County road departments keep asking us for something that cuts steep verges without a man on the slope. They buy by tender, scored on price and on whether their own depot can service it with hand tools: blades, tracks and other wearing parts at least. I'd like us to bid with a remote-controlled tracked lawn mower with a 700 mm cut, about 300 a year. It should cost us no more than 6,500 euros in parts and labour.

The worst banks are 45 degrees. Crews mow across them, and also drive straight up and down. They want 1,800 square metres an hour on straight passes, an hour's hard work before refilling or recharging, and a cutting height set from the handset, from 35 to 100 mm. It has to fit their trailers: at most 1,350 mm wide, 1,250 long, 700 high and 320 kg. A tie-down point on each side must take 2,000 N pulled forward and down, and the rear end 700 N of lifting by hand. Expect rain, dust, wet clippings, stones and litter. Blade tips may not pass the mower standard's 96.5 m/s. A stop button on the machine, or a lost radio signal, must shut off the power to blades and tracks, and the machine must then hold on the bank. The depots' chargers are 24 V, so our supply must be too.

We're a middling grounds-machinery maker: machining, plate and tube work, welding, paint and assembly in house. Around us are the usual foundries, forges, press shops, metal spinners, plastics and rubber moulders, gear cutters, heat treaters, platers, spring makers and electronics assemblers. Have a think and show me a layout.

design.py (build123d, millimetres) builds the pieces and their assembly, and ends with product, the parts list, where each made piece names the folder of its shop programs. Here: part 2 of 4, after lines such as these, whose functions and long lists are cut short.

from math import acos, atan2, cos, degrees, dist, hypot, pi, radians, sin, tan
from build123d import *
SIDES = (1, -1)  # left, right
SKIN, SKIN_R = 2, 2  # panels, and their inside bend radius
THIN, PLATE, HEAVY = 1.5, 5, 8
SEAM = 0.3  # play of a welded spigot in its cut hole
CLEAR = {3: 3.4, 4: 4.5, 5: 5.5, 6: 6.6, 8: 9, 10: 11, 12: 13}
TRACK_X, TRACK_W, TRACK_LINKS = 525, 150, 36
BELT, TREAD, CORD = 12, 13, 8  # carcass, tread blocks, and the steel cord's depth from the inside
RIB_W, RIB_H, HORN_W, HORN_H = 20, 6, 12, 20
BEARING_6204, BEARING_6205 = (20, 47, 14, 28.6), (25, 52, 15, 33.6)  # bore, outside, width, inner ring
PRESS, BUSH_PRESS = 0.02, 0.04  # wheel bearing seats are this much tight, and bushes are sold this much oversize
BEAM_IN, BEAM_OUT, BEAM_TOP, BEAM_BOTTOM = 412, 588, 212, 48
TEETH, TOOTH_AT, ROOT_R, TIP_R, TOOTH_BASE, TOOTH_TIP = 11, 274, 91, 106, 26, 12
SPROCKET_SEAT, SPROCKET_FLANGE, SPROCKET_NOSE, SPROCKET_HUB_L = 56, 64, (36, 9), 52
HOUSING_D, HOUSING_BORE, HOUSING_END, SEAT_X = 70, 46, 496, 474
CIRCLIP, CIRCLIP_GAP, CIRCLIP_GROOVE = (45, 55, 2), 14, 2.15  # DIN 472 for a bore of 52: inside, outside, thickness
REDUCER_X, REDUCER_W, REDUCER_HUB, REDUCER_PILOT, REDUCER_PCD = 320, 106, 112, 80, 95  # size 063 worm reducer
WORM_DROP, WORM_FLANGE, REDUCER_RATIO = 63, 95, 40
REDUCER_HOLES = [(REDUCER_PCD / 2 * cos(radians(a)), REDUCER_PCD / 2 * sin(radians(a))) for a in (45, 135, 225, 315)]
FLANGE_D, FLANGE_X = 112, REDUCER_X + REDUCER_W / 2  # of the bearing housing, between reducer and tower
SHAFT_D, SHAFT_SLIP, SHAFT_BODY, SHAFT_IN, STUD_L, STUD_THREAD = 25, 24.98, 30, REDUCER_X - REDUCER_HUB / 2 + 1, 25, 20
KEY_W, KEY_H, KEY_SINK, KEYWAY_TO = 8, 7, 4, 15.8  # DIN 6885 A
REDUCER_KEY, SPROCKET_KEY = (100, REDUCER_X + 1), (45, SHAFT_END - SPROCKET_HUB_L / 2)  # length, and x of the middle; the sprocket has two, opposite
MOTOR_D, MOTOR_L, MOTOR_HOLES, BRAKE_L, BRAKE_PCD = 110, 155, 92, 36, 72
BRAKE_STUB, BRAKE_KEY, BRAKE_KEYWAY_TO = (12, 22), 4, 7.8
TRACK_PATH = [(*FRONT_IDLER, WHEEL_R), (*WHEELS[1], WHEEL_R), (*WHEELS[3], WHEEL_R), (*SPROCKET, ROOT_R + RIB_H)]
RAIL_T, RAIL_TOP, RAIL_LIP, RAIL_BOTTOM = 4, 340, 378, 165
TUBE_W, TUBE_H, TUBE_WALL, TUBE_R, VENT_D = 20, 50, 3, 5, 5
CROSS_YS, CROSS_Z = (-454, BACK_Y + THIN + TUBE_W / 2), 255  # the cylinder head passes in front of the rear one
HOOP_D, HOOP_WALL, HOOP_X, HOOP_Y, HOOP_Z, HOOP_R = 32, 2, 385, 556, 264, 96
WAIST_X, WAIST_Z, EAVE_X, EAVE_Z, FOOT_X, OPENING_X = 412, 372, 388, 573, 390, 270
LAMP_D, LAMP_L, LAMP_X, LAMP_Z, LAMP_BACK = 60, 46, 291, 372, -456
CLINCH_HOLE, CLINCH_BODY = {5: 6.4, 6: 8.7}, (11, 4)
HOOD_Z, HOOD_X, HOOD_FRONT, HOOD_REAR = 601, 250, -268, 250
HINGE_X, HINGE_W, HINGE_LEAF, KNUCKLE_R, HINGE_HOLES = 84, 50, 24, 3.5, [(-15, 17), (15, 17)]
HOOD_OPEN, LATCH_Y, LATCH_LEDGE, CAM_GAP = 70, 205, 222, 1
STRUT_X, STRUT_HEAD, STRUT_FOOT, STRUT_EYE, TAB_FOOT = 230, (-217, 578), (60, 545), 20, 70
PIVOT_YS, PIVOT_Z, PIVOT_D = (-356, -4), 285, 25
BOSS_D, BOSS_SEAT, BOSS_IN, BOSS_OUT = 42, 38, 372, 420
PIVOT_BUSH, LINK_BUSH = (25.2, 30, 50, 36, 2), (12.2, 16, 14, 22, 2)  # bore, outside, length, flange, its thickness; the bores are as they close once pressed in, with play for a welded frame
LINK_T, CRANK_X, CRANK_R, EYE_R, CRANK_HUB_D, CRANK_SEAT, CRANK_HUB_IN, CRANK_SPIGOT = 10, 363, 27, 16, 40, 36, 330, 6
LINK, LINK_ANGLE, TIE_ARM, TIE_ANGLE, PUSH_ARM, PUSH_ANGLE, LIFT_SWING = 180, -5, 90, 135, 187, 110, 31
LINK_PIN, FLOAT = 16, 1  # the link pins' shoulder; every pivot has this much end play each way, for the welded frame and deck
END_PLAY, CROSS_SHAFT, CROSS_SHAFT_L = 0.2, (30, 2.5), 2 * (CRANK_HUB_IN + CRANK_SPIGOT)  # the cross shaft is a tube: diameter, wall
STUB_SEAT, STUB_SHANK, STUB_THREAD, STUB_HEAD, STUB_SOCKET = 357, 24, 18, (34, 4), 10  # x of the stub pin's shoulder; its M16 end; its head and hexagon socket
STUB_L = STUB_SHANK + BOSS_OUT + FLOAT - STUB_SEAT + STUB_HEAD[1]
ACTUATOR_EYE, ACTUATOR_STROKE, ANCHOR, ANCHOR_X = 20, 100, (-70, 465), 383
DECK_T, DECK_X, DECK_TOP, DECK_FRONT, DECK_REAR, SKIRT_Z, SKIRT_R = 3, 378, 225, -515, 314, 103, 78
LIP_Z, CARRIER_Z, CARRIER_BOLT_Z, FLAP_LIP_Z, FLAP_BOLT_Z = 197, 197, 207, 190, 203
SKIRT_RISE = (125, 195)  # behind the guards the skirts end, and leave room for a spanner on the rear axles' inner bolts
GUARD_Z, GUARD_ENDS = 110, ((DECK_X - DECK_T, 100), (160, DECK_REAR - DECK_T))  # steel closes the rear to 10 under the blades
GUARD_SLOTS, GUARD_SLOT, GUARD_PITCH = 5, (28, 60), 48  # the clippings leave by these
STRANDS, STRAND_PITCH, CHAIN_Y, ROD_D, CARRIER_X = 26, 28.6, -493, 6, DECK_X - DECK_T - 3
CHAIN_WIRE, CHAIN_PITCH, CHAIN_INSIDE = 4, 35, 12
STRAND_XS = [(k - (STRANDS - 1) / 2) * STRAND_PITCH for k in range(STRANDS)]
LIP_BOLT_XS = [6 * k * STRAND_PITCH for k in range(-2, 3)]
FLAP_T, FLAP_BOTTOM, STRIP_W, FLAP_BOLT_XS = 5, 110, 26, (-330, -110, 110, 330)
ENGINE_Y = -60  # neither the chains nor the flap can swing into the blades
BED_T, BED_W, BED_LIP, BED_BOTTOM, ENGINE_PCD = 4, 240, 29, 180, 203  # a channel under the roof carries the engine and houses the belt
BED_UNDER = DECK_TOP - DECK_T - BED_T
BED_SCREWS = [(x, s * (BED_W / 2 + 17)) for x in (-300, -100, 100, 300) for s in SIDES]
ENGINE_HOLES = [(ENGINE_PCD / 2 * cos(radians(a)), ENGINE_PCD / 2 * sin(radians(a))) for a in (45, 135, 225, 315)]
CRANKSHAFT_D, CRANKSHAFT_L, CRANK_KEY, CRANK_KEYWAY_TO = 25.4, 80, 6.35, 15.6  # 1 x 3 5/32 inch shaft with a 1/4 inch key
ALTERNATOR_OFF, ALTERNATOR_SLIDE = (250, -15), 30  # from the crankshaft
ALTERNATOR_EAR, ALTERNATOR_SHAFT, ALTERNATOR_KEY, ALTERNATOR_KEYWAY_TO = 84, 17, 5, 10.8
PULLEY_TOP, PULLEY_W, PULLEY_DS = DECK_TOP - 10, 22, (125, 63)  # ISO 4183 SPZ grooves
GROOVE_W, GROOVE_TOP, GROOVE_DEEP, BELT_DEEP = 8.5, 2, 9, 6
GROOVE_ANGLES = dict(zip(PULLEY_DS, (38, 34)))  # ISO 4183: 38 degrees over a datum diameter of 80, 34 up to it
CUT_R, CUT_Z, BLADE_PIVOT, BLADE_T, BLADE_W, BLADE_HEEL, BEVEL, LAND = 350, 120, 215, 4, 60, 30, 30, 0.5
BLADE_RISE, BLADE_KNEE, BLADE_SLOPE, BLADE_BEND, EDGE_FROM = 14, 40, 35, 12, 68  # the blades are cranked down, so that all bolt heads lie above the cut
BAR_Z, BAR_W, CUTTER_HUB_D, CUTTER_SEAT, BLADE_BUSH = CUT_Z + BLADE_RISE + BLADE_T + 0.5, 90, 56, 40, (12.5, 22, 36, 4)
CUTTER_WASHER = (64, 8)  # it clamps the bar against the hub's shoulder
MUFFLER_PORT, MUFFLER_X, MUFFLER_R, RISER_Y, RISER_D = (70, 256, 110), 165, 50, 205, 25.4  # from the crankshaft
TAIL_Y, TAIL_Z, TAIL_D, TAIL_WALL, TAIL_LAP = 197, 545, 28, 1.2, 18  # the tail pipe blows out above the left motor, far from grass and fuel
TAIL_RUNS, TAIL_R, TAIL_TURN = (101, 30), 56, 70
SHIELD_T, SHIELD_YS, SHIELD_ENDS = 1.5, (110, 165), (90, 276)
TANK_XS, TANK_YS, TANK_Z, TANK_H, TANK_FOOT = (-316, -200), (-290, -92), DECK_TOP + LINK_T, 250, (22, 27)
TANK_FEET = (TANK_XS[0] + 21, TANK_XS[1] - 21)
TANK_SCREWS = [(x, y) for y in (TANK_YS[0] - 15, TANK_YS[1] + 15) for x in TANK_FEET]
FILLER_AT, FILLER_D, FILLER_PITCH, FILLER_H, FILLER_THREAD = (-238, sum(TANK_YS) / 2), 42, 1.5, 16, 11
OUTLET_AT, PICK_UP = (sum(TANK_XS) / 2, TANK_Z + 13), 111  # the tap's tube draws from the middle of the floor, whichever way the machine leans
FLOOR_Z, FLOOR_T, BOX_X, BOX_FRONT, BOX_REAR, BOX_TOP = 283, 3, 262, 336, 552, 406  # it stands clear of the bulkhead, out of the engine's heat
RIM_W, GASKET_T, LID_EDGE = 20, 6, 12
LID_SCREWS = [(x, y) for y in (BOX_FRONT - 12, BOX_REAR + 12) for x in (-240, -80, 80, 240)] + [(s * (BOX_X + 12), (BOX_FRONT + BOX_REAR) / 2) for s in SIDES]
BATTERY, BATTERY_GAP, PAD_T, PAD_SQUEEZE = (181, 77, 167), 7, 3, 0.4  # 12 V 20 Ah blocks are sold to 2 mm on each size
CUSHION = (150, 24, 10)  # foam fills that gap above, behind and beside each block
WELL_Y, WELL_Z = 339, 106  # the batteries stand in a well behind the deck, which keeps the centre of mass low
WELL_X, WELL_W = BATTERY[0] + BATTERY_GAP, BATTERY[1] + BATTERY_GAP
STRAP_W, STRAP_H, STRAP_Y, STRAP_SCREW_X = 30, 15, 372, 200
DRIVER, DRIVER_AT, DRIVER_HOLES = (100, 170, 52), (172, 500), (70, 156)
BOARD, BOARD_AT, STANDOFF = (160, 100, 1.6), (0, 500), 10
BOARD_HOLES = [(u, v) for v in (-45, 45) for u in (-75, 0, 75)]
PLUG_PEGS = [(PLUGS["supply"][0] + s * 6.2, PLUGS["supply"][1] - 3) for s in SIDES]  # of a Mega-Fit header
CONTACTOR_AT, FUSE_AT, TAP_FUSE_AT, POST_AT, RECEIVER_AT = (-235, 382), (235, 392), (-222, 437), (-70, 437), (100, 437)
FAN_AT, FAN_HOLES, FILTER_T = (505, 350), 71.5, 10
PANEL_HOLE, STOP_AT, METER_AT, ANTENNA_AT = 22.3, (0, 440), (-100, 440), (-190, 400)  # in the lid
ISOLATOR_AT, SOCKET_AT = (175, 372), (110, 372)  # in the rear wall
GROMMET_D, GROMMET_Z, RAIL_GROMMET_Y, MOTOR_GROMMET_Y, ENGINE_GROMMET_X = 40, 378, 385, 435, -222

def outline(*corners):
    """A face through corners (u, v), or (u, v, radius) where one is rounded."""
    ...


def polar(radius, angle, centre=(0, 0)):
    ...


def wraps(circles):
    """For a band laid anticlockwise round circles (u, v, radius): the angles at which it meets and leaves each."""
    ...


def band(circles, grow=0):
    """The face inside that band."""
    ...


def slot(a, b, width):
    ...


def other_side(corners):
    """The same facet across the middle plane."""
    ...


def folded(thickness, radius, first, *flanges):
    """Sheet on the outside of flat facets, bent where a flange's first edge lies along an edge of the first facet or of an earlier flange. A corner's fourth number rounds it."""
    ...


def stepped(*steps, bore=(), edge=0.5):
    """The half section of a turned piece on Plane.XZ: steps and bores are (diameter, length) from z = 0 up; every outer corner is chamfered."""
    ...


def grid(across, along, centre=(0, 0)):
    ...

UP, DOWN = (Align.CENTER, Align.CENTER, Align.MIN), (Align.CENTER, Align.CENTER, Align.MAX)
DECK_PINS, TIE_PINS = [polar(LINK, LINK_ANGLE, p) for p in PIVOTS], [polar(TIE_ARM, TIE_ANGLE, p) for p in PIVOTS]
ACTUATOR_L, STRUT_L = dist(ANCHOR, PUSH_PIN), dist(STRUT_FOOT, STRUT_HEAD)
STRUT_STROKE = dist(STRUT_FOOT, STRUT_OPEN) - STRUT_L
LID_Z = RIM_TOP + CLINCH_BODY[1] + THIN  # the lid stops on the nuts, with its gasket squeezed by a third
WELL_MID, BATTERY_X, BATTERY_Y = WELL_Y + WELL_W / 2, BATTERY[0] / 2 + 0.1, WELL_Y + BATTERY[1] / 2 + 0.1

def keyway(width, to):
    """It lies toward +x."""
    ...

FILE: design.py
def make_drive_shaft():
    """The sprocket's nut clamps it to the bearing; in the reducer it floats."""
    inner, seat = REDUCER_HUB + 1, SEAT_X - SHAFT_IN
    with BuildPart() as shaft:
        revolve(stepped((SHAFT_SLIP, inner), (SHAFT_BODY, seat - inner), (SHAFT_D + PRESS / 2, BEARING_6205[2]), (SHAFT_SLIP, SPROCKET_HUB_L - 1), (12, STUD_L)), Axis.Z)  # M12
        for (length, x), way in ((REDUCER_KEY, 1), (SPROCKET_KEY, 1), (SPROCKET_KEY, -1)):
            with BuildSketch(Plane.YZ.offset(way * (SHAFT_D / 2 - KEY_SINK))):
                with Locations((0, x - SHAFT_IN)):
                    SlotOverall(length + 0.2, KEY_W, rotation=90)
            extrude(amount=way * KEY_H, mode=Mode.SUBTRACT)
    return shaft.part


def make_bearing_housing(grooved=True):
    """One turned piece centres the reducer and seats the bearing, so that the two are in line whatever the welded tower does."""
    flange, seat = BEAM_IN - FLANGE_X, SEAT_X - FLANGE_X
    with BuildPart() as housing:
        revolve(stepped((FLANGE_D, flange), (HOUSING_D, HOUSING_END - BEAM_IN), bore=[(REDUCER_PILOT, 4), (HOUSING_D, flange - 14), (HOUSING_BORE, seat - flange + 10), (BEARING_6205[1], HOUSING_END - SEAT_X)]), Axis.Z)
        with Locations(*REDUCER_HOLES):
            Cylinder(CLEAR[8] / 2, flange, align=UP, mode=Mode.SUBTRACT)
        if grooved:
            with Locations((0, 0, seat + BEARING_6205[2])):
                Cylinder(CIRCLIP[1] / 2, CIRCLIP_GROOVE, align=UP, mode=Mode.SUBTRACT)
    return housing.part


# ---- Lift

def crank(*arms):
    """A bell crank: the deck's link, and an upright arm through the tapped holes given as (radius, angle)."""
    pin, holes = polar(LINK, LINK_ANGLE), [polar(*arm) for arm in arms]
    with BuildPart() as lever:
        with BuildSketch():
            add(band([(0, 0, CRANK_R), (*pin, EYE_R)]))
            add(band([(0, 0, CRANK_R), *[(*hole, EYE_R) for hole in holes]]))
            Circle((CRANK_SEAT + SEAM) / 2, mode=Mode.SUBTRACT)
            with Locations(pin):
                Circle(LINK_BUSH[1] / 2, mode=Mode.SUBTRACT)
            with Locations(*holes):
                Circle(10 / 2, mode=Mode.SUBTRACT)  # M10
        extrude(amount=LINK_T / 2, both=True)
    return lever.part


def make_front_crank():
    return crank((PUSH_ARM, PUSH_ANGLE), (TIE_ARM, TIE_ANGLE))


def make_rear_crank():
    return crank((TIE_ARM, TIE_ANGLE))


def make_crank_hub():
    """Its spigot enters the cross shaft; the stub pin is centred in its mouth, and screws into its far end."""
    shoulder, length, seat = CRANK_X - LINK_T / 2 - CRANK_HUB_IN, BOSS_IN - PIVOT_BUSH[4] - FLOAT - CRANK_HUB_IN, STUB_SEAT - CRANK_HUB_IN
    relief = STUB_SHANK - STUB_THREAD
    with BuildPart() as boss:
        revolve(stepped((CROSS_SHAFT[0] - 2 * CROSS_SHAFT[1] - SEAM, CRANK_SPIGOT), (CRANK_HUB_D, shoulder - CRANK_SPIGOT), (CRANK_SEAT, length - shoulder),
                        bore=[(16, seat - relief), (17, relief), (PIVOT_D, length - seat)]), Axis.Z)  # M16
    return boss.part


def make_cross_shaft():
    """Both front cranks are welded on it in one jig."""
    with BuildPart() as shaft:
        with BuildSketch(Plane.YZ):
            Circle(CROSS_SHAFT[0] / 2)
            Circle(CROSS_SHAFT[0] / 2 - CROSS_SHAFT[1], mode=Mode.SUBTRACT)
        extrude(amount=CROSS_SHAFT_L / 2, both=True)
    return shaft.part


def make_stub_pin(socket=True):
    with BuildPart() as pin:
        revolve(stepped((16, STUB_SHANK), (SHAFT_SLIP, STUB_L - STUB_SHANK - STUB_HEAD[1]), STUB_HEAD, edge=1), Axis.Z)  # M16
        if socket:
            revolve(Plane.XZ * outline((0, STUB_L), (STUB_SOCKET / 2, STUB_L), (STUB_SOCKET / 2, STUB_L - 13), (0, STUB_L - 16)), Axis.Z, mode=Mode.SUBTRACT)
            with BuildSketch(Plane.XY.offset(STUB_L)):
                RegularPolygon(STUB_SOCKET / 2 + 0.05, 6, major_radius=False)
            extrude(amount=-STUB_SOCKET, mode=Mode.SUBTRACT)
    return pin.part


def make_tie_rod():
    span = PIVOT_YS[1] - PIVOT_YS[0]
    with BuildPart() as rod:
        with BuildSketch():
            with Locations((span / 2, 0)):
                Rectangle(span, 20)
            with Locations((0, 0), (span, 0)):
                Circle(EYE_R)
                Circle(LINK_BUSH[1] / 2, mode=Mode.SUBTRACT)
        extrude(amount=LINK_T / 2, both=True)
    return rod.part


def make_deck_lug():
    foot = DECK_TOP - DECK_PINS[0][1]
    with BuildPart() as lug:
        with BuildSketch():
            add(outline((-40, foot), (40, foot), (12, EYE_R, 12), (-12, EYE_R, 12)))
            Circle(10 / 2, mode=Mode.SUBTRACT)  # M10
        extrude(amount=LINK_T / 2, both=True)
    return lug.part


# ---- Deck and cutter

def drive_holes():
    """Through roof and bed, about the crankshaft."""
    with BuildSketch() as holes:
        Circle(70 / 2)
        with Locations(*ENGINE_HOLES):
            Circle(CLEAR[10] / 2)
        with Locations(ALTERNATOR_OFF):
            SlotCenterToCenter(ALTERNATOR_SLIDE, PULLEY_DS[1] + 11)
            with Locations(*[(0, s * ALTERNATOR_EAR) for s in SIDES]):
                SlotCenterToCenter(ALTERNATOR_SLIDE, CLEAR[10])  # the belt is tensioned here
    return holes.sketch


def make_deck():
    """Its origin lies on the floor under the machine's middle."""
    x, top, front, rear = DECK_X - DECK_T, DECK_TOP - DECK_T, DECK_FRONT + DECK_T, DECK_REAR - DECK_T
    lip, guard, holes = x - 0.5, GUARD_ENDS[1][0] + 12, drive_holes()
    skirt = [(x, rear, top), (x, front, top), (x, front, SKIRT_Z, SKIRT_R), (x, SKIRT_RISE[0], SKIRT_Z, 20), (x, SKIRT_RISE[1], FLAP_LIP_Z, 20), (x, rear, FLAP_LIP_Z)]
    tail = [(lip, rear, top), (lip, rear, FLAP_LIP_Z), (guard, rear, FLAP_LIP_Z, 8), (guard, rear, GUARD_Z, 8)]
    far, far_tail = other_side(skirt), other_side(tail)
    with BuildPart() as deck:
        add(folded(DECK_T, DECK_T, [(-x, front, top), (x, front, top), (x, rear, top), (-x, rear, top)], skirt, far[-2:] + far[:-2],
                   [(lip, front, top), (-lip, front, top), (-lip, front, LIP_Z), (lip, front, LIP_Z)], far_tail[-1:] + tail + far_tail[:-1]))
        with BuildSketch(Plane.XY.offset(top)):
            with Locations((0, ENGINE_Y)):
                add(holes)
        with BuildSketch(Plane.XZ.offset(-front)):
            with Locations(*[(x, CARRIER_BOLT_Z) for x in LIP_BOLT_XS]):
                Circle(CLEAR[6] / 2)
        with BuildSketch(Plane.XZ.offset(-DECK_REAR)):
            with Locations(*[(x, FLAP_BOLT_Z) for x in FLAP_BOLT_XS]):
                Circle(CLEAR[6] / 2)
        extrude(amount=DECK_T, mode=Mode.SUBTRACT)
    return deck.part


def make_rear_guard():
    """It stands across a rear corner of the deck, and hangs from y = 0."""
    half, height = round(dist(*GUARD_ENDS) / 2) - 2, DECK_TOP - DECK_T - GUARD_Z
    with BuildPart() as guard:
        with BuildSketch():
            add(outline((-half, -height), (half, -height), (half, 0, 6), (-half, 0, 6)))
            with Locations((0, -height / 2 + 4)), GridLocations(GUARD_PITCH, 0, GUARD_SLOTS, 1):
                RectangleRounded(*GUARD_SLOT, 8, mode=Mode.SUBTRACT)
        extrude(amount=DECK_T / 2, both=True)
    return guard.part


def make_engine_bed():
    """A hat section from skirt to skirt; its origin lies on the crankshaft, on the roof's top."""
    x, y, top, foot = DECK_X - DECK_T - SEAM, BED_W / 2 - BED_T, BED_UNDER - DECK_TOP, BED_BOTTOM - DECK_TOP
    web, toe, holes = x - DECK_T - SEAM, y + BED_T + BED_LIP, drive_holes()
    walls = [[(s * a, s * y, b) for a, b in ((-web, top), (web, top), (web, top - 6), (x, top - 12), (x, foot), (-x, foot), (-x, top - 12), (-web, top - 6))] for s in SIDES]
    lips = [[(-s * x, s * y, foot), (s * x, s * y, foot), (s * x, s * toe, foot), (-s * x, s * toe, foot)] for s in SIDES]
    with BuildPart() as bed:
        add(folded(BED_T, BED_T, [(-web, -y, top), (web, -y, top), (web, y, top), (-web, y, top)], *walls, *lips))
        with BuildSketch(Plane.XY.offset(top)):
            add(holes)
        with BuildSketch(Plane.XY.offset(foot)):
            with Locations(*BED_SCREWS):
                Circle(CLINCH_HOLE[6] / 2)
        extrude(amount=BED_T, mode=Mode.SUBTRACT)
    return bed.part


def make_belt_cover():
    """It closes the bed against clippings; with it and the cutter off, the belt lies open from below."""
    with BuildPart() as cover:
        with BuildSketch():
            RectangleRounded(2 * (DECK_X - DECK_T - 1), BED_W + 2 * BED_LIP, 4)
            Circle(CUTTER_HUB_D / 2 + 2, mode=Mode.SUBTRACT)
            with Locations(*BED_SCREWS):
                Circle(7.5 / 2, mode=Mode.SUBTRACT)
        extrude(amount=-DECK_T)
    return cover.part


def make_tank_rest():
    """It runs from under the tank's floor, along +y, to under two feet."""
    span = TANK_FEET[1] - TANK_FEET[0]
    with BuildPart() as rest:
        with BuildSketch():
            with Locations((0, -10)):
                RectangleRounded(span + 30, 46, 5)
            with GridLocations(span, 0, 2, 1):
                Circle(6 / 2, mode=Mode.SUBTRACT)  # M6
        extrude(amount=LINK_T)
    return rest.part


def make_chain_carrier():
    x, y, z = CARRIER_X, DECK_FRONT + DECK_T + SKIN, CARRIER_Z
    with BuildPart() as carrier:
        add(folded(SKIN, SKIN_R, [(x, y, z), (-x, y, z), (-x, CHAIN_Y + 18, z, 3), (x, CHAIN_Y + 18, z, 3)], [(-x, y, z), (x, y, z), (x, y, z + 19), (-x, y, z + 19)]))
        with BuildSketch(Plane.XY.offset(z - SKIN)):
            with Locations(*[(x, CHAIN_Y) for x in STRAND_XS]):
                SlotOverall(CHAIN_INSIDE + 2 * CHAIN_WIRE + 1, CHAIN_WIRE + 1, rotation=90)
        with BuildSketch(Plane.XZ.offset(-y)):
            with Locations(*[(x, CARRIER_BOLT_Z) for x in LIP_BOLT_XS]):
                Circle(CLEAR[6] / 2)
        extrude(amount=SKIN, mode=Mode.SUBTRACT)
    return carrier.part


def make_chain_rod():
    with BuildPart() as rod:
        with BuildSketch(Plane.YZ):
            Circle(ROD_D / 2)
        extrude(amount=CARRIER_X, both=True)
    return rod.part


def flap_sheet(below, thickness):
    with BuildPart() as sheet:
        with BuildSketch():
            add(outline(*[(s * (DECK_X - 8), v, 4) for s, v in ((-1, -below), (1, -below), (1, STRIP_W / 2), (-1, STRIP_W / 2))]))
            with Locations(*[(x, 0) for x in FLAP_BOLT_XS]):
                Circle(CLEAR[6] / 2, mode=Mode.SUBTRACT)
        extrude(amount=-thickness)
    return sheet.part


def make_rear_flap():
    return flap_sheet(FLAP_BOLT_Z - FLAP_BOTTOM, FLAP_T)


def make_flap_strip():
    return flap_sheet(STRIP_W / 2, DECK_T)


def groove(datum, low=GROOVE_DEEP, high=GROOVE_TOP):
    """The section of a V-groove, or of the belt in it, about the pulley's middle."""
    half = lambda rise: GROOVE_W / 2 + rise * tan(radians(GROOVE_ANGLES[datum] / 2))
    return [(datum / 2 - low, -half(-low)), (datum / 2 + high, -half(high)), (datum / 2 + high, half(high)), (datum / 2 - low, half(-low))]


def pulley(datum, bore, key, key_to):
    with BuildPart() as wheel:
        revolve(stepped((datum + 2 * GROOVE_TOP, PULLEY_W), bore=[(bore + 0.03, PULLEY_W)]), Axis.Z)
        with BuildSketch(Plane.XZ):
            with Locations((0, PULLEY_W / 2)):
                add(outline(*groove(datum, high=GROOVE_TOP + 1)))
        revolve(axis=Axis.Z, mode=Mode.SUBTRACT)
        extrude(keyway(key, key_to), PULLEY_W, mode=Mode.SUBTRACT)
    return wheel.part


def make_engine_pulley():
    return pulley(PULLEY_DS[0], CRANKSHAFT_D, CRANK_KEY, CRANK_KEYWAY_TO)


def make_alternator_pulley():
    return pulley(PULLEY_DS[1], ALTERNATOR_SHAFT, ALTERNATOR_KEY, ALTERNATOR_KEYWAY_TO)


def make_cutter_hub():
    """Its spigot ends just inside the bar, which the washer clamps against the shoulder."""
    spigot, length = HEAVY - 0.5, PULLEY_TOP - PULLEY_W - BAR_Z - 0.5
    with BuildPart() as boss:
        revolve(stepped((CUTTER_SEAT, spigot), (CUTTER_HUB_D, length - spigot), bore=[(CRANKSHAFT_D + 0.03, length)]), Axis.Z)
        extrude(keyway(CRANK_KEY, CRANK_KEYWAY_TO), length, mode=Mode.SUBTRACT)
    return boss.part


def make_cutter_washer():
    with BuildPart() as washer:
        revolve(stepped(CUTTER_WASHER, (CRANKSHAFT_D - 0.2, 5), bore=[(11.5, CUTTER_WASHER[1] + 5)]), Axis.Z)
    return washer.part


def make_cutter_bar():
    with BuildPart() as bar:
        with BuildSketch():
            add(band([(-BLADE_PIVOT, 0, BLADE_HEEL), (0, 0, BAR_W / 2)]))
            add(band([(BLADE_PIVOT, 0, BLADE_HEEL), (0, 0, BAR_W / 2)]))
            Circle((CUTTER_SEAT + SEAM) / 2, mode=Mode.SUBTRACT)
            with Locations(*[(s * BLADE_PIVOT, 0) for s in SIDES]):
                Circle(12 / 2, mode=Mode.SUBTRACT)  # M12
        extrude(amount=HEAVY)
    return bar.part


def make_swing_blade(bevelled=True):
    y, toe, tip = BLADE_W / 2, BLADE_KNEE + BLADE_RISE / tan(radians(BLADE_SLOPE)), CUT_R - BLADE_PIVOT
    with BuildPart() as blade:
        add(folded(BLADE_T, BLADE_BEND, [(-BLADE_HEEL, -y, BLADE_RISE, 12), (BLADE_KNEE, -y, BLADE_RISE), (BLADE_KNEE, y, BLADE_RISE), (-BLADE_HEEL, y, BLADE_RISE, 12)],
                   [(BLADE_KNEE, y, BLADE_RISE), (BLADE_KNEE, -y, BLADE_RISE), (toe, -y, 0), (toe, y, 0)], [(toe, y, 0), (toe, -y, 0), (tip + 1, -y, 0), (tip + 1, y, 0)]))
        with Locations((-BLADE_PIVOT, 0)):
            Cylinder(CUT_R, 4 * BLADE_RISE, mode=Mode.INTERSECT)
        Cylinder((BLADE_BUSH[1] + SEAM) / 2, 4 * BLADE_RISE, mode=Mode.SUBTRACT)
        if bevelled:
            with BuildSketch(Plane.YZ.offset(EDGE_FROM)):
                add(outline((-y, LAND), (-y, BLADE_T), ((BLADE_T - LAND) / tan(radians(BEVEL)) - y, BLADE_T)))
            extrude(amount=tip, mode=Mode.SUBTRACT)
    return blade.part


def make_blade_bush():
    bore, shank, flange, head = BLADE_BUSH
    with BuildPart() as bush:
        revolve(stepped((flange, head), (shank, BLADE_T + 0.5), bore=[(bore, head + BLADE_T + 0.5)], edge=0.3), Axis.Z)
    return bush.part


def make_heat_shield():
    x, inner, low, (y0, y1) = MUFFLER_R + 12, -20, -100, SHIELD_ENDS
    with BuildPart() as shield:
        add(folded(SHIELD_T, SKIN_R, [(inner, y0, 0, 6), (x, y0, 0), (x, y1, 0), (inner, y1, 0)], [(x, y1, 0), (x, y0, 0), (x, y0, low, 10), (x, y1, low, 10)],
                   [(inner, y1, 0), (x - 0.5, y1, 0), (x - 0.5, y1, low, 10), (inner, y1, low, 10)]))
        with Locations(*[(0, y, 0) for y in SHIELD_YS]):
            Cylinder(CLEAR[6] / 2, SHIELD_T, align=UP, mode=Mode.SUBTRACT)
        extrude(slot((0, RISER_Y), (2 * inner, RISER_Y), RISER_D + 8), SHIELD_T, mode=Mode.SUBTRACT)
    return shield.part

def make_tail_pipe():
    """It slips over the muffler's outlet, runs along +y through the bulkhead, and turns outward."""
    back = TAIL_R * tan(radians(TAIL_TURN / 2))
    corner = (0, TAIL_RUNS[0] + back)
    with BuildPart() as pipe:
        with BuildLine():
            FilletPolyline((0, 0), corner, polar(back + TAIL_RUNS[1], 90 - TAIL_TURN, corner), radius=TAIL_R)
        with BuildSketch(Plane.XZ):
            Circle(TAIL_D / 2)
            Circle(TAIL_D / 2 - TAIL_WALL, mode=Mode.SUBTRACT)
        sweep()
    return pipe.part


# ---- Fuel tank

TANK_INSIDE = (TANK_XS[0] + THIN, TANK_XS[1] - THIN, TANK_YS[0] + THIN, TANK_YS[1] - THIN, TANK_Z + THIN, TANK_Z + TANK_H - THIN)


def make_tank_shell():
    """Outer wall, top and bottom; the bottom runs on as four feet."""
    x0, x1, y0, y1, z0, z1 = TANK_INSIDE
    half, reach = TANK_FOOT[0] / 2, TANK_FOOT[1]
    feet = [[corner for x in TANK_FEET[::s] for corner in ((x - s * half, y, z0), (x - s * half, y + s * reach, z0, 5), (x + s * half, y + s * reach, z0, 5), (x + s * half, y, z0))] for s, y in zip(SIDES, (y1, y0))]
    bottom = [(x0, y0, z0), (x0, y1, z0), *feet[0], (x1, y1, z0), (x1, y0, z0), *feet[1]]
    with BuildPart() as shell:
        add(folded(THIN, THIN, [(x0, y1, z0), (x0, y0, z0), (x0, y0, z1), (x0, y1, z1)], [(x0, y1, z1), (x0, y0, z1), (x1, y0, z1), (x1, y1, z1)], bottom))
        with Locations((*FILLER_AT, z1)):
            Cylinder((FILLER_D - 2 + SEAM) / 2, THIN, align=UP, mode=Mode.SUBTRACT)
        with Locations(*[(*at, z0) for at in TANK_SCREWS]):
            Cylinder(CLEAR[6] / 2, THIN, align=DOWN, mode=Mode.SUBTRACT)
    return shell.part


def make_tank_wrap():
    """Inner wall and both ends."""
    x0, x1, y0, y1, z0, z1 = TANK_INSIDE
    with BuildPart() as wrap:
        add(folded(THIN, THIN, [(x1, y0, z0), (x1, y1, z0), (x1, y1, z1), (x1, y0, z1)],
                   [(x1, y1, z1), (x1, y1, z0), (x0, y1, z0, THIN), (x0, y1, z1, THIN)], [(x1, y0, z0), (x1, y0, z1), (x0, y0, z1, THIN), (x0, y0, z0, THIN)]))
        with BuildSketch(Plane.XZ.offset(-y1)):
            with Locations(OUTLET_AT):
                Circle((16 + SEAM) / 2)
        extrude(amount=-THIN, mode=Mode.SUBTRACT)
    return wrap.part


def make_filler_neck():
    """Its mouth is threaded M42 x 1.5 for the cap."""
    with BuildPart() as neck:
        revolve(stepped((FILLER_D - 2, 3), (FILLER_D, FILLER_H), bore=[(34, FILLER_H + 3)], edge=0.9), Axis.Z)
    return neck.part


def make_tank_outlet():
    with BuildPart() as boss:
        revolve(stepped((16, 3), (20, 12), edge=0.3), Axis.Z)
        Cylinder(10 / 2, 15, align=UP, mode=Mode.SUBTRACT)  # M10
    return boss.part


# ---- Control box

DRIVER_SCREWS = [at for s in SIDES for at in grid(*DRIVER_HOLES[::-1], (s * DRIVER_AT[0], DRIVER_AT[1]))]
FEET = {"contactor": (CONTACTOR_AT, 72, 90), "fuse": (FUSE_AT, 90, 90), "tap fuse": (TAP_FUSE_AT, 54, 0), "post": (POST_AT, 116, 0), "receiver": (RECEIVER_AT, 60, 0)}  # place, span, angle
SMALL_SCREWS = [polar(s * span / 2, angle, at) for at, span, angle in FEET.values() for s in SIDES]
STRAP_SCREWS = [(s * STRAP_SCREW_X, STRAP_Y) for s in SIDES]
BOARD_SCREWS = [(BOARD_AT[0] + u, BOARD_AT[1] + v) for u, v in BOARD_HOLES]


def make_box_floor():
    """Two arms reach forward to the cross tube; hot air and chaff pass between them."""
    x, arm, front, sill, rear = BOX_X + THIN + 1, BOX_X - 55, CROSS_YS[1] - TUBE_W / 2 + 1, BOX_FRONT - THIN - 3, HOOP_Y + 4
    with BuildPart() as floor:
        with BuildSketch():
            add(outline((-x, front), (-arm, front), (-arm, sill, 20), (arm, sill, 20), (arm, front), (x, front), (x, rear, 4), (-x, rear, 4)))
            with Locations((0, WELL_MID)):
                Rectangle(2 * WELL_X, WELL_W, mode=Mode.SUBTRACT)
            for size, places in ((4, DRIVER_SCREWS + SMALL_SCREWS), (3, BOARD_SCREWS), (CLINCH_HOLE[6], STRAP_SCREWS)):  # M4, M3 and nuts
                with Locations(*places):
                    Circle(size / 2, mode=Mode.SUBTRACT)
        extrude(amount=-FLOOR_T)
    return floor.part


def make_battery_well():
    """Bottom and both ends; it hangs under the floor's opening."""
    x, front, rear, top = WELL_X, WELL_Y, WELL_Y + WELL_W, FLOOR_Z - FLOOR_T
    with BuildPart() as well:
        add(folded(DECK_T, DECK_T, [(-x, front, WELL_Z), (-x, rear, WELL_Z), (x, rear, WELL_Z), (x, front, WELL_Z)],
                   [(-x, rear, WELL_Z), (-x, front, WELL_Z), (-x, front, top), (-x, rear, top)], [(x, front, WELL_Z), (x, rear, WELL_Z), (x, rear, top), (x, front, top)]))
        with Locations(*[(s * (x - 13), WELL_MID, WELL_Z) for s in SIDES]):
            Cylinder(5 / 2, DECK_T, align=DOWN, mode=Mode.SUBTRACT)  # drains
    return well.part


def make_well_side():
    """It hangs from y = 0."""
    half, depth = WELL_X + DECK_T / 2, FLOOR_Z - FLOOR_T - WELL_Z + DECK_T / 2
    with BuildPart() as side:
        with BuildSketch():
            add(outline((-half, -depth, 1.5 * DECK_T), (half, -depth, 1.5 * DECK_T), (half, 0), (-half, 0)))
        extrude(amount=DECK_T / 2, both=True)
    return side.part


def make_box_wall():
    x = BOX_X
    side = [(x, BOX_REAR, FLOOR_Z), (x, BOX_REAR, BOX_TOP), (x, BOX_FRONT, BOX_TOP), (x, BOX_FRONT, FLOOR_Z)]
    far = other_side(side)
    with BuildPart() as wall:
        add(folded(THIN, THIN, [(x, BOX_REAR, FLOOR_Z), (-x, BOX_REAR, FLOOR_Z), (-x, BOX_REAR, BOX_TOP), (x, BOX_REAR, BOX_TOP)], side, far[-2:] + far[:-2]))
        with BuildSketch(Plane.YZ):
            with Locations((RAIL_GROMMET_Y, GROMMET_Z), (MOTOR_GROMMET_Y, GROMMET_Z)):
                Circle(GROMMET_D / 2)
            with Locations(FAN_AT):
                Circle(74 / 2)  # the fan blows filtered air in on the right, and it leaves through a filter on the left
            with Locations(*grid(FAN_HOLES, FAN_HOLES, FAN_AT)):
                Circle(CLEAR[4] / 2)
        extrude(amount=x + THIN, both=True, mode=Mode.SUBTRACT)
        with BuildSketch(Plane.XZ.offset(-BOX_REAR)):
            with Locations(ISOLATOR_AT, SOCKET_AT):
                Circle(PANEL_HOLE / 2)
        extrude(amount=-THIN, mode=Mode.SUBTRACT)
    return wall.part


def make_box_front():
    with BuildPart() as front:
        with BuildSketch():
            add(outline((-BOX_X - THIN / 2, FLOOR_Z), (BOX_X + THIN / 2, FLOOR_Z), (BOX_X + THIN / 2, BOX_TOP), (-BOX_X - THIN / 2, BOX_TOP)))
            with Locations((ENGINE_GROMMET_X, GROMMET_Z)):
                Circle(GROMMET_D / 2, mode=Mode.SUBTRACT)
        extrude(amount=THIN)
    return front.part


def box_ring(hole, thickness):
    with BuildPart() as frame:
        with BuildSketch():
            with Locations((0, (BOX_FRONT + BOX_REAR) / 2)):
                RectangleRounded(2 * (BOX_X + RIM_W), BOX_REAR - BOX_FRONT + 2 * RIM_W, 4)
                RectangleRounded(2 * BOX_X, BOX_REAR - BOX_FRONT, 4, mode=Mode.SUBTRACT)
            with Locations(*LID_SCREWS):
                Circle(hole / 2, mode=Mode.SUBTRACT)
        extrude(amount=thickness)
    return frame.part


def make_box_rim():
    """It stands outward, so that the lid's screws lie outside the sealed room."""
    return box_ring(CLINCH_HOLE[6], SKIN)


def make_lid_gasket():
    return box_ring(CLINCH_BODY[0], GASKET_T)


def make_box_lid():
    """Its edges are turned down over rim and gasket."""
    x, z, front, rear = BOX_X + RIM_W + 1, LID_Z - THIN, BOX_FRONT - RIM_W - 1, BOX_REAR + RIM_W + 1
    top = [Vector(*at, z) for at in ((-x, front), (x, front), (x, rear), (-x, rear))]
    ends = [(b + (a - b).normalized() * gap, a + (b - a).normalized() * gap) for a, b, gap in zip(top, top[1:] + top[:1], (0.5, 0, 0.5, 0))]
    with BuildPart() as lid:
        add(folded(THIN, THIN, top, *[[b, a, a - (0, 0, LID_EDGE), b - (0, 0, LID_EDGE)] for b, a in ends]))
        with BuildSketch(Plane.XY.offset(z)):
            for d, places in ((7.5, LID_SCREWS), (PANEL_HOLE, [STOP_AT, METER_AT]), (12 + SEAM, [ANTENNA_AT])):
                with Locations(*places):
                    Circle(d / 2)
        extrude(amount=THIN, mode=Mode.SUBTRACT)
    return lid.part


def pad(length, width, thickness):
    with BuildPart() as sheet:
        with BuildSketch():
            RectangleRounded(length, width, 4)
        extrude(amount=thickness)
    return sheet.part


def make_battery_pad():
    return pad(2 * BATTERY[0] - 24, BATTERY[1] - 2, PAD_T)


def make_battery_cushion():
    """It holds a small block, and gives way to a large one."""
    return pad(*CUSHION)


def make_battery_strap():
    """A channel across the well, open upward."""
    x, y = STRAP_SCREW_X + 9, STRAP_W / 2 - SKIN
    with BuildPart() as strap:
        add(folded(SKIN, SKIN_R, [(-x, -y, SKIN), (-x, y, SKIN), (x, y, SKIN), (x, -y, SKIN)],
                   *[[(s * x, s * y, SKIN), (-s * x, s * y, SKIN), (-s * x, s * y, STRAP_H, 4), (s * x, s * y, STRAP_H, 4)] for s in SIDES]))
        with Locations(*[(s * STRAP_SCREW_X, 0, 0) for s in SIDES]):
            Cylinder(CLEAR[6] / 2, SKIN, align=UP, mode=Mode.SUBTRACT)
    return strap.part


def make_control_board():
    with BuildPart() as board:
        with BuildSketch():
            RectangleRounded(*BOARD[:2], 3)
            with Locations(*BOARD_HOLES):
                Circle(3.2 / 2, mode=Mode.SUBTRACT)
            with Locations(*PLUG_PEGS):
                Circle(3 / 2, mode=Mode.SUBTRACT)
        extrude(amount=BOARD[2])
    return board.part


# ---- Bought units

def track_stations(share):
    """A plane on the track's inside at each pitch, shifted by a share of it: x across, y along, z outward."""
    legs = []
    for (a, (start, end)), b in zip(zip(TRACK_PATH, wraps(TRACK_PATH)), TRACK_PATH[1:] + TRACK_PATH[:1]):
        legs += [(radians(end - start) * (a[2] + CORD), a, start, end, None), (dist(polar(a[2], end, a), polar(b[2], end, b)), a, end, end, b)]
    total = sum(leg[0] for leg in legs)
    meshed = sum(leg[0] for leg in legs[:6]) + radians((TOOTH_AT - legs[6][2]) % (360 / TEETH) + 360 / TEETH) * (TRACK_PATH[3][2] + CORD)
    for k in range(TRACK_LINKS):
        run = (meshed + (k + share) * total / TRACK_LINKS) % total
        for length, a, start, end, b in legs:
            if run <= length:
                angle = start + (end - start) * run / length
                at = Vector(0, *polar(a[2], angle, a))
                if b:
                    at += (Vector(0, *polar(b[2], angle, b)) - at) * (run / length)
                yield Plane(at, x_dir=(1, 0, 0), z_dir=(0, *polar(1, angle)))
                break
            run -= length


def frustum(low, high, z0, z1):
    return Solid.make_loft([Wire.make_polygon([(u, v, z) for u, v in corners]) for corners, z in ((low, z0), (high, z1))], ruled=True)


def make_track():
    edge = TRACK_W / 2 - 0.5
    root = [(8, -20), (46, -20), (54, -9), (edge, -9), (edge, 21), (42, 21), (34, 10), (8, 10)]
    crown = [(14, -11), (41, -11), (50, 1), (edge - 10, 1), (edge - 10, 12), (46, 12), (37, 1), (14, 1)]
    blocks = [frustum([(s * u, v) for u, v in root], [(s * u, v) for u, v in crown], BELT - 4, BELT + TREAD) for s in SIDES]
    box = lambda u0, u1, v: [(u0, -v), (u1, -v), (u1, v), (u0, v)]
    horns = [frustum(box(s * (RIB_W / 2 - 0.5), s * (RIB_W / 2 + HORN_W), 13), box(s * (RIB_W / 2 + 2), s * (RIB_W / 2 + HORN_W - 3), 5), 2, -HORN_H) for s in SIDES]
    pocket = frustum(box(-RIB_W / 2 - 1, RIB_W / 2 + 1, 17), box(-RIB_W / 2 - 1, RIB_W / 2 + 1, 11), -RIB_H - 4, BELT - 2.2)
    with BuildPart() as track:
        for grow, inside, width in ((BELT, 0, TRACK_W), (1, -RIB_H, RIB_W)):
            with BuildSketch(Plane.YZ):
                add(band(TRACK_PATH, grow))
                add(band(TRACK_PATH, inside), mode=Mode.SUBTRACT)
            extrude(amount=width / 2, both=True)
        add([at * pocket for at in track_stations(0)], mode=Mode.SUBTRACT)
        add([at * solid for at in track_stations(0.5) for solid in blocks + horns])
        split(bisect_by=Plane.XY)  # the floor flattens the blocks
    return track.part


def make_reducer_case():
    with BuildPart() as case:
        with BuildSketch(Plane.YZ):
            RectangleRounded(144, 144, 16)
        extrude(amount=REDUCER_W / 2, both=True)
        Cylinder((REDUCER_PILOT - 0.04) / 2, REDUCER_HUB, rotation=(0, 90, 0))
        with BuildSketch(Plane.XZ.offset(72)):
            with Locations((0, -WORM_DROP)):
                Circle(38)
        extrude(amount=-72 - WORM_FLANGE)
        with Locations(Plane((0, WORM_FLANGE, -WORM_DROP), z_dir=(0, 1, 0))):
            Box(MOTOR_D, MOTOR_D, 12, align=DOWN)
            for d, depth in ((80.1, 4), (30.1, 150)):
                Cylinder(d / 2, depth, align=DOWN, mode=Mode.SUBTRACT)
            with Locations((0, 0, -22)):
                Cylinder(40.1 / 2, 12.1, mode=Mode.SUBTRACT)
            with Locations(*grid(MOTOR_HOLES, MOTOR_HOLES)):
                Cylinder(6 / 2, 12, align=DOWN, mode=Mode.SUBTRACT)
        for d, length in ((108, 44), (40.1, REDUCER_HUB)):
            Cylinder(d / 2, length, rotation=(0, 90, 0), mode=Mode.SUBTRACT)
        with BuildSketch(Plane.YZ.offset(REDUCER_W / 2 - 18), Plane.YZ.offset(-REDUCER_W / 2)):
            with Locations(*REDUCER_HOLES):
                Circle(8 / 2)
        extrude(amount=18, mode=Mode.SUBTRACT)
    return case.part


def make_reducer_wheel():
    with BuildPart() as wheel:
        Cylinder(40 / 2, REDUCER_HUB)
        Cylinder(47.5, 43.8)
        Cylinder(SHAFT_D / 2, REDUCER_HUB, mode=Mode.SUBTRACT)
        extrude(keyway(KEY_W, KEYWAY_TO), REDUCER_HUB / 2, both=True, mode=Mode.SUBTRACT)
    return wheel.part


def make_reducer_worm():
    with BuildPart() as worm:
        with Locations((0, 0, -4)):
            Cylinder(30 / 2, 145.9, align=DOWN)
        with Locations((0, 0, -22)):
            Cylinder(40 / 2, 12)  # thrust bearing
        Cylinder(14 / 2, 36, align=DOWN, mode=Mode.SUBTRACT)
        extrude(keyway(5, 9.3), -36, mode=Mode.SUBTRACT)
    return worm.part


def make_motor_stator():
    """Its flange stands on z = 0, and the shaft points down."""
    with BuildPart() as motor:
        with BuildSketch():
            RectangleRounded(MOTOR_D, MOTOR_D, 8)
            with Locations(*grid(MOTOR_HOLES, MOTOR_HOLES)):
                Circle(CLEAR[6] / 2, mode=Mode.SUBTRACT)
        extrude(amount=10)
        Cylinder(MOTOR_D / 2 - 1, MOTOR_L, align=UP)
        Cylinder(80 / 2, 3, align=DOWN)
        with Locations((0, MOTOR_D / 2 + 2, MOTOR_L - 30)):
            Box(50, 20, 40)  # terminal box
        with Locations((0, 0, 22)):
            Cylinder(63 / 2, 100.2, align=UP, mode=Mode.SUBTRACT)
        Cylinder(17.1 / 2, 2 * MOTOR_L, mode=Mode.SUBTRACT)
        with Locations((0, 0, MOTOR_L)), PolarLocations(BRAKE_PCD / 2, 3, 90):
            Cylinder(4 / 2, 12, align=DOWN, mode=Mode.SUBTRACT)
    return motor.part


def make_motor_rotor():
    with BuildPart() as rotor:
        with Locations((0, 0, -3)):
            Cylinder(17 / 2, MOTOR_L + 3, align=UP)
        Cylinder(14 / 2, 34, align=DOWN)
        with Locations((0, 0, -8)):
            add(Solid.extrude(keyway(5, 9), (0, 0, -24)))
        with Locations((0, 0, 22.1)):
            Cylinder(62 / 2, 100, align=UP)
        with Locations((0, 0, MOTOR_L)):
            Cylinder(BRAKE_STUB[0] / 2, BRAKE_STUB[1], align=UP)
        with Locations((0, 0, MOTOR_L + 3)):
            add(Solid.extrude(keyway(BRAKE_KEY, BRAKE_KEYWAY_TO - 0.3), (0, 0, BRAKE_STUB[1] - 5)))  # drives the brake disc
    return rotor.part


def make_motor_brake():
    with BuildPart() as brake:
        revolve(stepped((86, BRAKE_L), edge=2), Axis.Z)
        Cylinder(22 / 2, BRAKE_STUB[1] + 3, align=UP, mode=Mode.SUBTRACT)
        with Locations((0, 0, 5)):
            Cylinder(62 / 2, 6.2, align=UP, mode=Mode.SUBTRACT)  # springs clamp the disc here until the coil is fed
        with PolarLocations(BRAKE_PCD / 2, 3, 90):
            Cylinder(CLEAR[4] / 2, BRAKE_L, align=UP, mode=Mode.SUBTRACT)
    return brake.part


def make_brake_disc():
    with BuildPart() as disc:
        with Locations((0, 0, 1)):
            Cylinder(20 / 2, BRAKE_STUB[1] - 1, align=UP)
        with Locations((0, 0, 5.1)):
            Cylinder(60 / 2, 6, align=UP)
        Cylinder(BRAKE_STUB[0] / 2, BRAKE_L, align=UP, mode=Mode.SUBTRACT)
        extrude(keyway(BRAKE_KEY, BRAKE_KEYWAY_TO), BRAKE_L, mode=Mode.SUBTRACT)
    return disc.part


def make_actuator_case():
    """The rear eye lies at the origin, the rod leaves along +x, and the motor lies toward +y."""
    nut_end = ACTUATOR_L - 185
    with BuildPart() as case:
        Cylinder(12, ACTUATOR_EYE - END_PLAY)
        Box(20, 24, ACTUATOR_EYE - END_PLAY, align=(Align.MIN, Align.CENTER, Align.CENTER))
        for start, length, shape in ((18, 30, slot((0, 0), (42, 0), 42)), (48, ACTUATOR_L - ACTUATOR_STROKE - 82, slot((-1, 0), (1, 0), 36)), (48, 95, Pos(42, 0) * slot((-0.5, 0), (0.5, 0), 39))):
            extrude(Plane.YZ.offset(start) * shape, length)
        Cylinder(12.1 / 2, 30, mode=Mode.SUBTRACT)
        with BuildSketch(Plane.YZ.offset(nut_end - ACTUATOR_STROKE - 15)):
            Circle(26.1 / 2)
        extrude(amount=ACTUATOR_STROKE + 15, mode=Mode.SUBTRACT)
        with BuildSketch(Plane.YZ.offset(nut_end)):
            Circle(20.1 / 2)
        extrude(amount=ACTUATOR_L, mode=Mode.SUBTRACT)
    return case.part


def make_actuator_rod():
    with BuildPart() as rod:
        for start, length, d in ((ACTUATOR_L - 200, 15, 26), (ACTUATOR_L - 185, 178, 20)):
            with BuildSketch(Plane.YZ.offset(start)):
                Circle(d / 2)
            extrude(amount=length)
        with Locations((ACTUATOR_L, 0, 0)):
            Cylinder(13, ACTUATOR_EYE)
            Cylinder(12.1 / 2, 30, mode=Mode.SUBTRACT)
        Box(2 * ACTUATOR_L + 40, 40, ACTUATOR_EYE - END_PLAY, mode=Mode.INTERSECT)
    return rod.part


def make_engine():
    """The crankshaft lies on z, the sump's face on z = 0, and the cylinder points to +y."""
    port_x, port_y, port_z = MUFFLER_PORT
    with BuildPart() as engine:
        Cylinder(122, 22, align=UP)  # sump flange
        with BuildSketch(Plane.XY.offset(22)):
            RectangleRounded(240, 244, 70)
        extrude(amount=148)  # crankcase
        with Locations((0, 180, port_z)):
            Box(108, 130, 108)  # barrel
            with GridLocations(0, 12, 1, 9):
                Box(2 * port_x, 4, 126)  # fins
        with Locations((0, port_y, port_z)):
            Box(2 * port_x, 42, 120)  # head
        with BuildSketch(Plane.XZ.offset(-port_y - 21)):
            with Locations((0, port_z)):
                RectangleRounded(104, 96, 22)
        extrude(amount=-28, taper=10)  # rocker cover
        for wall, mode in ((0, Mode.ADD), (3, Mode.SUBTRACT)):  # blower housing, intake screen and air cleaner are shells
            with BuildSketch(Plane.XY.offset(170 + wall)):
                add(band([(0, 0, 165), (0, 175, 82)], -wall))
            extrude(amount=70 - wall, mode=mode)
            with BuildSketch(Plane.XY.offset(240)):
                add(band([(0, 0, 165), (0, 175, 82)], -wall))
            extrude(amount=36 - wall, taper=35, mode=mode)
            with Locations((0, 0, 276 - wall)):
                Cone(122 - wall, 96 - wall, 38, align=UP, mode=mode)
            with BuildSketch(Plane.XY.offset(140 + wall)):
                with Locations((-138, 190)):
                    RectangleRounded(100 - 2 * wall, 140 - 2 * wall, 24 - wall)
            extrude(amount=105 - 2 * wall, mode=mode)
        with Locations((0, 0, 314)), PolarLocations(62, 18):
            Box(50, 8, 10, mode=Mode.SUBTRACT)  # slots of the screen
        with Locations((-100, 245, port_z)):
            Cylinder(20, 70, rotation=(0, 90, 0))  # inlet
        with Locations((-135, 240, 70)):
            Cylinder(26, 72, align=UP)  # carburettor
        with Locations((-146, -62, 45)):
            Cylinder(36, 130, align=UP)  # starter
        with Locations((-156, -8, 95)):
            Cylinder(22, 76, align=UP)  # its solenoid
        with Locations((104, -104, 60)):
            Box(90, 24, 24, rotation=(0, 0, -45))
        with Locations((128, -128, 60)):
            Cylinder(11, 190, align=UP)  # oil filler
        with Locations((128, -128, 250)):
            Cylinder(18, 22, align=UP)
        for d, low, high in ((35.1, 0, 190), (190, 30, 150)):
            with Locations((0, 0, low)):
                Cylinder(d / 2, high - low, align=UP, mode=Mode.SUBTRACT)
        with Locations(*ENGINE_HOLES):
            Cylinder(10 / 2, 25, align=UP, mode=Mode.SUBTRACT)
        with BuildSketch(Plane.YZ.offset(port_x)):
            with Locations(*[(port_y, port_z + s * 30) for s in SIDES]):
                Circle(8 / 2)
        extrude(amount=-18, mode=Mode.SUBTRACT)
    return engine.part


CRANK_KEY_L, CRANK_KEY_Z = 60, DECK_TOP - 45


def make_crankshaft():
    shoulder = PULLEY_TOP - DECK_TOP
    with BuildPart() as shaft:
        Cylinder(CRANKSHAFT_D / 2, CRANKSHAFT_L, align=DOWN)
        for d, low, high in ((35, shoulder, 190), (130, 30.1, 55), (130, 95, 120), (196, 180.1, 226)):  # journal, webs, flywheel
            with Locations((0, 0, low)):
                Cylinder(d / 2, high - low, align=UP)
        with BuildSketch(Plane.YZ.offset(CRANKSHAFT_D / 2 - 3.6)):
            with Locations((0, CRANK_KEY_Z - DECK_TOP)):
                SlotOverall(CRANK_KEY_L + 0.2, CRANK_KEY, rotation=90)
        extrude(amount=8, mode=Mode.SUBTRACT)
        with Locations((0, 0, -CRANKSHAFT_L)):
            Cylinder(11.11 / 2, 32, align=UP, mode=Mode.SUBTRACT)  # 7/16-20 UNF
    return shaft.part


def make_muffler():
    port_x, port_y, port_z = MUFFLER_PORT
    with BuildPart() as muffler:
        with BuildSketch(Plane.XZ.offset(-85)):
            with Locations((MUFFLER_X, port_z)):
                Circle(MUFFLER_R)
        extrude(amount=-145)
        fillet(muffler.edges().filter_by(GeomType.CIRCLE), 10)
        with BuildSketch(Plane.YZ.offset(port_x)):
            with Locations((port_y, port_z)):
                SlotCenterToCenter(60, 32, rotation=90)
            with Locations(*[(port_y, port_z + s * 30) for s in SIDES]):
                Circle(CLEAR[8] / 2, mode=Mode.SUBTRACT)
        extrude(amount=6)
        with BuildLine(Plane.XY.offset(port_z)):
            FilletPolyline((port_x + 3, port_y), (MUFFLER_X, port_y), (MUFFLER_X, 220), radius=24)
        with BuildSketch(Plane.YZ.offset(port_x + 3)):
            with Locations((port_y, port_z)):
                Circle(14)
        sweep()
        for d, mode in ((RISER_D, Mode.ADD), (RISER_D - 3, Mode.SUBTRACT)):  # the outlet rises, and points rearward
            with BuildLine(Plane.YZ.offset(MUFFLER_X)):
                FilletPolyline((RISER_Y, port_z), (RISER_Y, TAIL_Z - DECK_TOP), (TAIL_Y + TAIL_LAP - ENGINE_Y, TAIL_Z - DECK_TOP), radius=38)
            with BuildSketch(Plane.XY.offset(port_z)):
                with Locations((MUFFLER_X, RISER_Y)):
                    Circle(d / 2)
            sweep(mode=mode)
        with Locations(*[(MUFFLER_X, y, port_z + MUFFLER_R + 12) for y in SHIELD_YS]):
            Cylinder(8, 16, align=DOWN)
            Cylinder(6 / 2, 14, align=DOWN, mode=Mode.SUBTRACT)
    return muffler.part


def make_pipe_clamp():
    """A stepped band round y: it grips the muffler's outlet ahead of y = 0 and the tail pipe behind, and its bolt stands below."""
    with BuildPart() as clamp:
        for d, length in ((RISER_D, 12), (TAIL_D, -TAIL_LAP)):
            with BuildSketch(Plane.XZ):
                Circle(TAIL_D / 2 + 1)
                with Locations((0, -TAIL_D / 2 - 6)):
                    RectangleRounded(24, 12, 3)
                Circle(d / 2, mode=Mode.SUBTRACT)
            extrude(amount=length)
    return clamp.part


ALTERNATOR_STUDS = [(s * 14, -66, 140) for s in SIDES]  # B+ and B-, pointing forward


def make_alternator():
    with BuildPart() as case:
        with BuildSketch():
            SlotCenterToCenter(2 * ALTERNATOR_EAR, 30, rotation=90)
            with Locations(*[(0, s * ALTERNATOR_EAR) for s in SIDES]):
                Circle(CLEAR[10] / 2, mode=Mode.SUBTRACT)
        extrude(amount=12)
        revolve(stepped((128, 45), (134, 40), (128, 45), (112, 20), edge=2), Axis.Z)
        with Locations((0, 0, 108)), PolarLocations(64, 16):
            Box(8, 10, 28, mode=Mode.SUBTRACT)  # cooling slots
        with Locations(*ALTERNATOR_STUDS):
            Cylinder(4, 20, rotation=(-90, 0, 0), align=UP)
        Cylinder(22.1 / 2, 125, align=UP, mode=Mode.SUBTRACT)
        with Locations((0, 0, 35)):
            Cylinder(93 / 2, 60.2, align=UP, mode=Mode.SUBTRACT)
    return case.part


def make_alternator_rotor():
    shoulder = PULLEY_TOP - DECK_TOP
    with BuildPart() as rotor:
        for d, low, high in ((ALTERNATOR_SHAFT, shoulder - PULLEY_W + 1, 0), (22, shoulder, 124), (92, 35.1, 95.1)):
            with Locations((0, 0, low)):
                Cylinder(d / 2, high - low, align=UP)
        with Locations((0, 0, shoulder - 2)):
            add(Solid.extrude(keyway(ALTERNATOR_KEY, ALTERNATOR_KEYWAY_TO - 0.3), (0, 0, -17)))
        with Locations((0, 0, shoulder - PULLEY_W + 1)):
            Cylinder(8 / 2, 20, align=UP, mode=Mode.SUBTRACT)
    return rotor.part


def make_v_belt():
    circles = [(0, 0, PULLEY_DS[0] / 2), (*ALTERNATOR_OFF, PULLEY_DS[1] / 2)]
    low, high = (-BELT_DEEP, groove(PULLEY_DS[0], low=BELT_DEEP)[0][1]), (GROOVE_TOP, groove(PULLEY_DS[1])[1][1])  # its section fits both grooves
    with BuildPart() as belt:
        for s in SIDES:
            for mode, rows in ((Mode.ADD, [(high[0], 0), (high[0], -high[1])]), (Mode.SUBTRACT, [(low[0], 0), (low[0], -low[1])]), (Mode.SUBTRACT, [(low[0], -low[1]), (high[0] + 0.01, -high[1])])):
                add(Solid.make_loft([(Pos(0, 0, s * z) * band(circles, grow)).outer_wire() for grow, z in rows], ruled=True), mode=mode)
    return belt.part


def make_chain_strand():
    """Three long links; the top one hangs in the y-z plane on a rod through the origin."""
    bend = (CHAIN_INSIDE + CHAIN_WIRE) / 2
    with BuildPart() as link:
        with BuildSketch(Plane.XZ):
            with Locations((bend, 0)):
                Circle(CHAIN_WIRE / 2)
        sweep(path=slot((0, (CHAIN_INSIDE - CHAIN_PITCH) / 2), (0, (CHAIN_PITCH - CHAIN_INSIDE) / 2), 2 * bend).outer_wire())
    with BuildPart() as strand:
        for k in range(3):
            add(Pos(0, 0, ROD_D / 2 - CHAIN_PITCH / 2 - k * (CHAIN_PITCH + 0.3)) * Rot(0, 0, 90 + 78 * k) * Rot(90, 0, 0) * link.part)
    return strand.part


def make_lamp():
    """It shines along +z, and is held by an M8 bolt from behind."""
    with BuildPart() as lamp:
        revolve(stepped((LAMP_D, LAMP_L), edge=1), Axis.Z)
        Cylinder(8 / 2, 15, align=UP, mode=Mode.SUBTRACT)
        with Locations((0, 0, LAMP_L)):
            Cylinder(LAMP_D / 2 - 4, 8, align=DOWN, mode=Mode.SUBTRACT)
        with Locations((0, 0, LAMP_L - 8)):
            for radius, count in ((0, 1), (10, 6), (19.5, 12)):
                with PolarLocations(radius, count):
                    Cone(4.3, 2, 4, align=UP)
    return lamp.part


def make_lamp_lens():
    with BuildPart() as lens:
        Cylinder(LAMP_D / 2 - 4, 3, align=DOWN)
    return lens.part


def hinge_leaf(knuckles, pin):
    """The pin lies on x, and the leaf runs along +y with its underside a knuckle's radius lower."""
    with BuildPart() as leaf:
        with BuildSketch(Plane.XY.offset(-KNUCKLE_R)):
            add(outline((-HINGE_W / 2, KNUCKLE_R + 0.5), (HINGE_W / 2, KNUCKLE_R + 0.5), (HINGE_W / 2, HINGE_LEAF, 5), (-HINGE_W / 2, HINGE_LEAF, 5)))
            for x, width in knuckles:
                with Locations((x, 3)):
                    Rectangle(width, 5)
            with Locations(*HINGE_HOLES):
                Circle(CLEAR[5] / 2, mode=Mode.SUBTRACT)
        extrude(amount=1.5)
        for x, width in knuckles:
            with Locations((x, 0, 0)):
                Cylinder(KNUCKLE_R, width, rotation=(0, 90, 0))
        Cylinder(1.75 if pin else 1.8, HINGE_W, rotation=(0, 90, 0), mode=Mode.ADD if pin else Mode.SUBTRACT)
    return leaf.part


def make_strut_tube():
    with BuildPart() as tube:
        Cylinder(9, STRUT_EYE - END_PLAY)
        for start, length, d, mode in ((6, 12, 8, Mode.ADD), (16, STRUT_STROKE + 30, 15, Mode.ADD), (24, STRUT_STROKE + 11, 12.1, Mode.SUBTRACT), (24, STRUT_L, 6.1, Mode.SUBTRACT)):
            with BuildSketch(Plane.YZ.offset(start)):
                Circle(d / 2)
            extrude(amount=length, mode=mode)
        Cylinder(8.1 / 2, STRUT_EYE, mode=Mode.SUBTRACT)
    return tube.part


def make_strut_rod():
    with BuildPart() as rod:
        for start, length, d in ((25, 10, 12), (25, STRUT_L - 31, 6)):
            with BuildSketch(Plane.YZ.offset(start)):
                Circle(d / 2)
            extrude(amount=length)
        with Locations((STRUT_L, 0, 0)):
            Cylinder(9, STRUT_EYE - END_PLAY)
            Cylinder(8.1 / 2, STRUT_EYE, mode=Mode.SUBTRACT)
    return rod.part


LATCH_GRIP = HOOD_Z + THIN - EAVE_Z + CAM_GAP


def make_latch_body():
    with BuildPart() as body:
        Cylinder(13, 2, align=UP)
        Cylinder(16 / 2, LATCH_GRIP - 0.1, align=DOWN)
        Cylinder(12.1 / 2, 2 * LATCH_GRIP, mode=Mode.SUBTRACT)
        with Locations((0, 0, -3)):
            Cylinder(14.1 / 2, 5, align=UP, mode=Mode.SUBTRACT)
    return body.part


def make_latch_spindle():
    with BuildPart() as spindle:
        Cylinder(12 / 2, LATCH_GRIP, align=DOWN)
        with Locations((0, 0, -3)):
            Cylinder(14 / 2, 5, align=UP)
        with Locations((0, 0, 2)):
            Box(14, 2, 6, mode=Mode.SUBTRACT)  # coin slot
        with Locations((0, 0, -LATCH_GRIP)):
            Box(8, 8, RAIL_T - 0.3, align=DOWN)
            with Locations((0, 0, -RAIL_T)):
                Cylinder(5 / 2, 14, align=UP, mode=Mode.SUBTRACT)
    return spindle.part


def make_fuel_cap():
    with BuildPart() as cap:
        with BuildSketch():
            Circle(27)
            with PolarLocations(29, 10):
                Circle(4, mode=Mode.SUBTRACT)
        extrude(amount=FILLER_THREAD - 2, both=True)
        Cylinder(FILLER_D / 2, FILLER_THREAD, align=DOWN, mode=Mode.SUBTRACT)
    return cap.part


def make_fuel_tap():
    with BuildPart() as tap:
        Cylinder(10 / 2, 12, align=DOWN)
        Cylinder(6 / 2, PICK_UP, align=DOWN)
        with BuildSketch():
            RegularPolygon(9.5, 6, major_radius=False)
        extrude(amount=22)
        with Locations((0, 0, 22)):
            Cylinder(3.5, 12, align=UP)
        with BuildSketch(Plane.XZ.offset(-9)):
            with Locations((0, 11)):
                SlotOverall(20, 5, rotation=90)
        extrude(amount=-12)  # the wing that shuts it
        Cylinder(2, 2 * PICK_UP, mode=Mode.SUBTRACT)
    return tap.part


BATTERY_POSTS = [(s * 72, 24) for s in SIDES]


def make_battery():
    with BuildPart() as battery:
        Box(*BATTERY, align=UP)
        fillet(battery.edges().filter_by(Axis.Z) + battery.edges().group_by(Axis.Z)[-1], 3)
        with Locations(*[(*at, BATTERY[2]) for at in BATTERY_POSTS]):
            Cylinder(7, 6, align=UP)
    return battery.part


DRIVER_POSTS = [(-36 + 18 * k, -48) for k in range(5)]  # B+, B-, U, V, W


def make_motor_controller():
    with BuildPart() as driver:
        Box(*DRIVER[:2], 4, align=UP)
        Box(DRIVER[0], DRIVER[1] - 30, DRIVER[2] - 14, align=UP)
        with Locations((0, 15, 0)), GridLocations(12, 0, 9, 1):
            Box(4, 90, DRIVER[2], align=UP)  # fins
        with Locations(*[(*at, 0) for at in DRIVER_POSTS]):
            Cylinder(6, DRIVER[2] - 6, align=UP)
        with Locations(*[(s * 20, 65, 0) for s in SIDES]):
            Box(22, 9, DRIVER[2] - 4, align=UP)  # Hall and command plugs
        with Locations(*grid(*DRIVER_HOLES)):
            Cylinder(CLEAR[4] / 2, 4, align=UP, mode=Mode.SUBTRACT)
    return driver.part


def footed(name, size, posts):
    """A block on a 4 mm foot with two screw holes, and its terminal posts on top."""
    _, span, turn = FEET[name]
    with BuildPart() as unit:
        with BuildSketch():
            SlotCenterToCenter(span, 14, rotation=turn)
            with PolarLocations(span / 2, 2, turn):
                Circle(CLEAR[4] / 2, mode=Mode.SUBTRACT)
        extrude(amount=4)
        with BuildSketch():
            RectangleRounded(*size[:2], 5)
        extrude(amount=size[2])
        for x, y, d in posts:
            with Locations((x, y, size[2])):
                Cylinder(d / 2, 12, align=UP)
    return unit.part


def make_contactor():
    return footed("contactor", (44, 56, 50), [(8, 16, 8), (8, -16, 8), (-12, 0, 6)])  # input, output, coil


def make_main_fuse():
    return footed("fuse", (44, 76, 22), [(-12, 13, 8), (12, 28, 8), (-12, -11.5, 8), (12, -28, 6)])  # battery, main switch, alternator, charging socket


def make_board_fuse():
    return footed("tap fuse", (42, 20, 16), [(s * 15, 0, 5) for s in SIDES])


def make_earth_bar():
    return footed("post", (102, 22, 16), [(x, 0, 8) for x in (-40, -20, 0, 20, 40)])


def make_receiver():
    return footed("receiver", (46, 22, 14), [(12, 0, 6), (-12, 0, 9)])
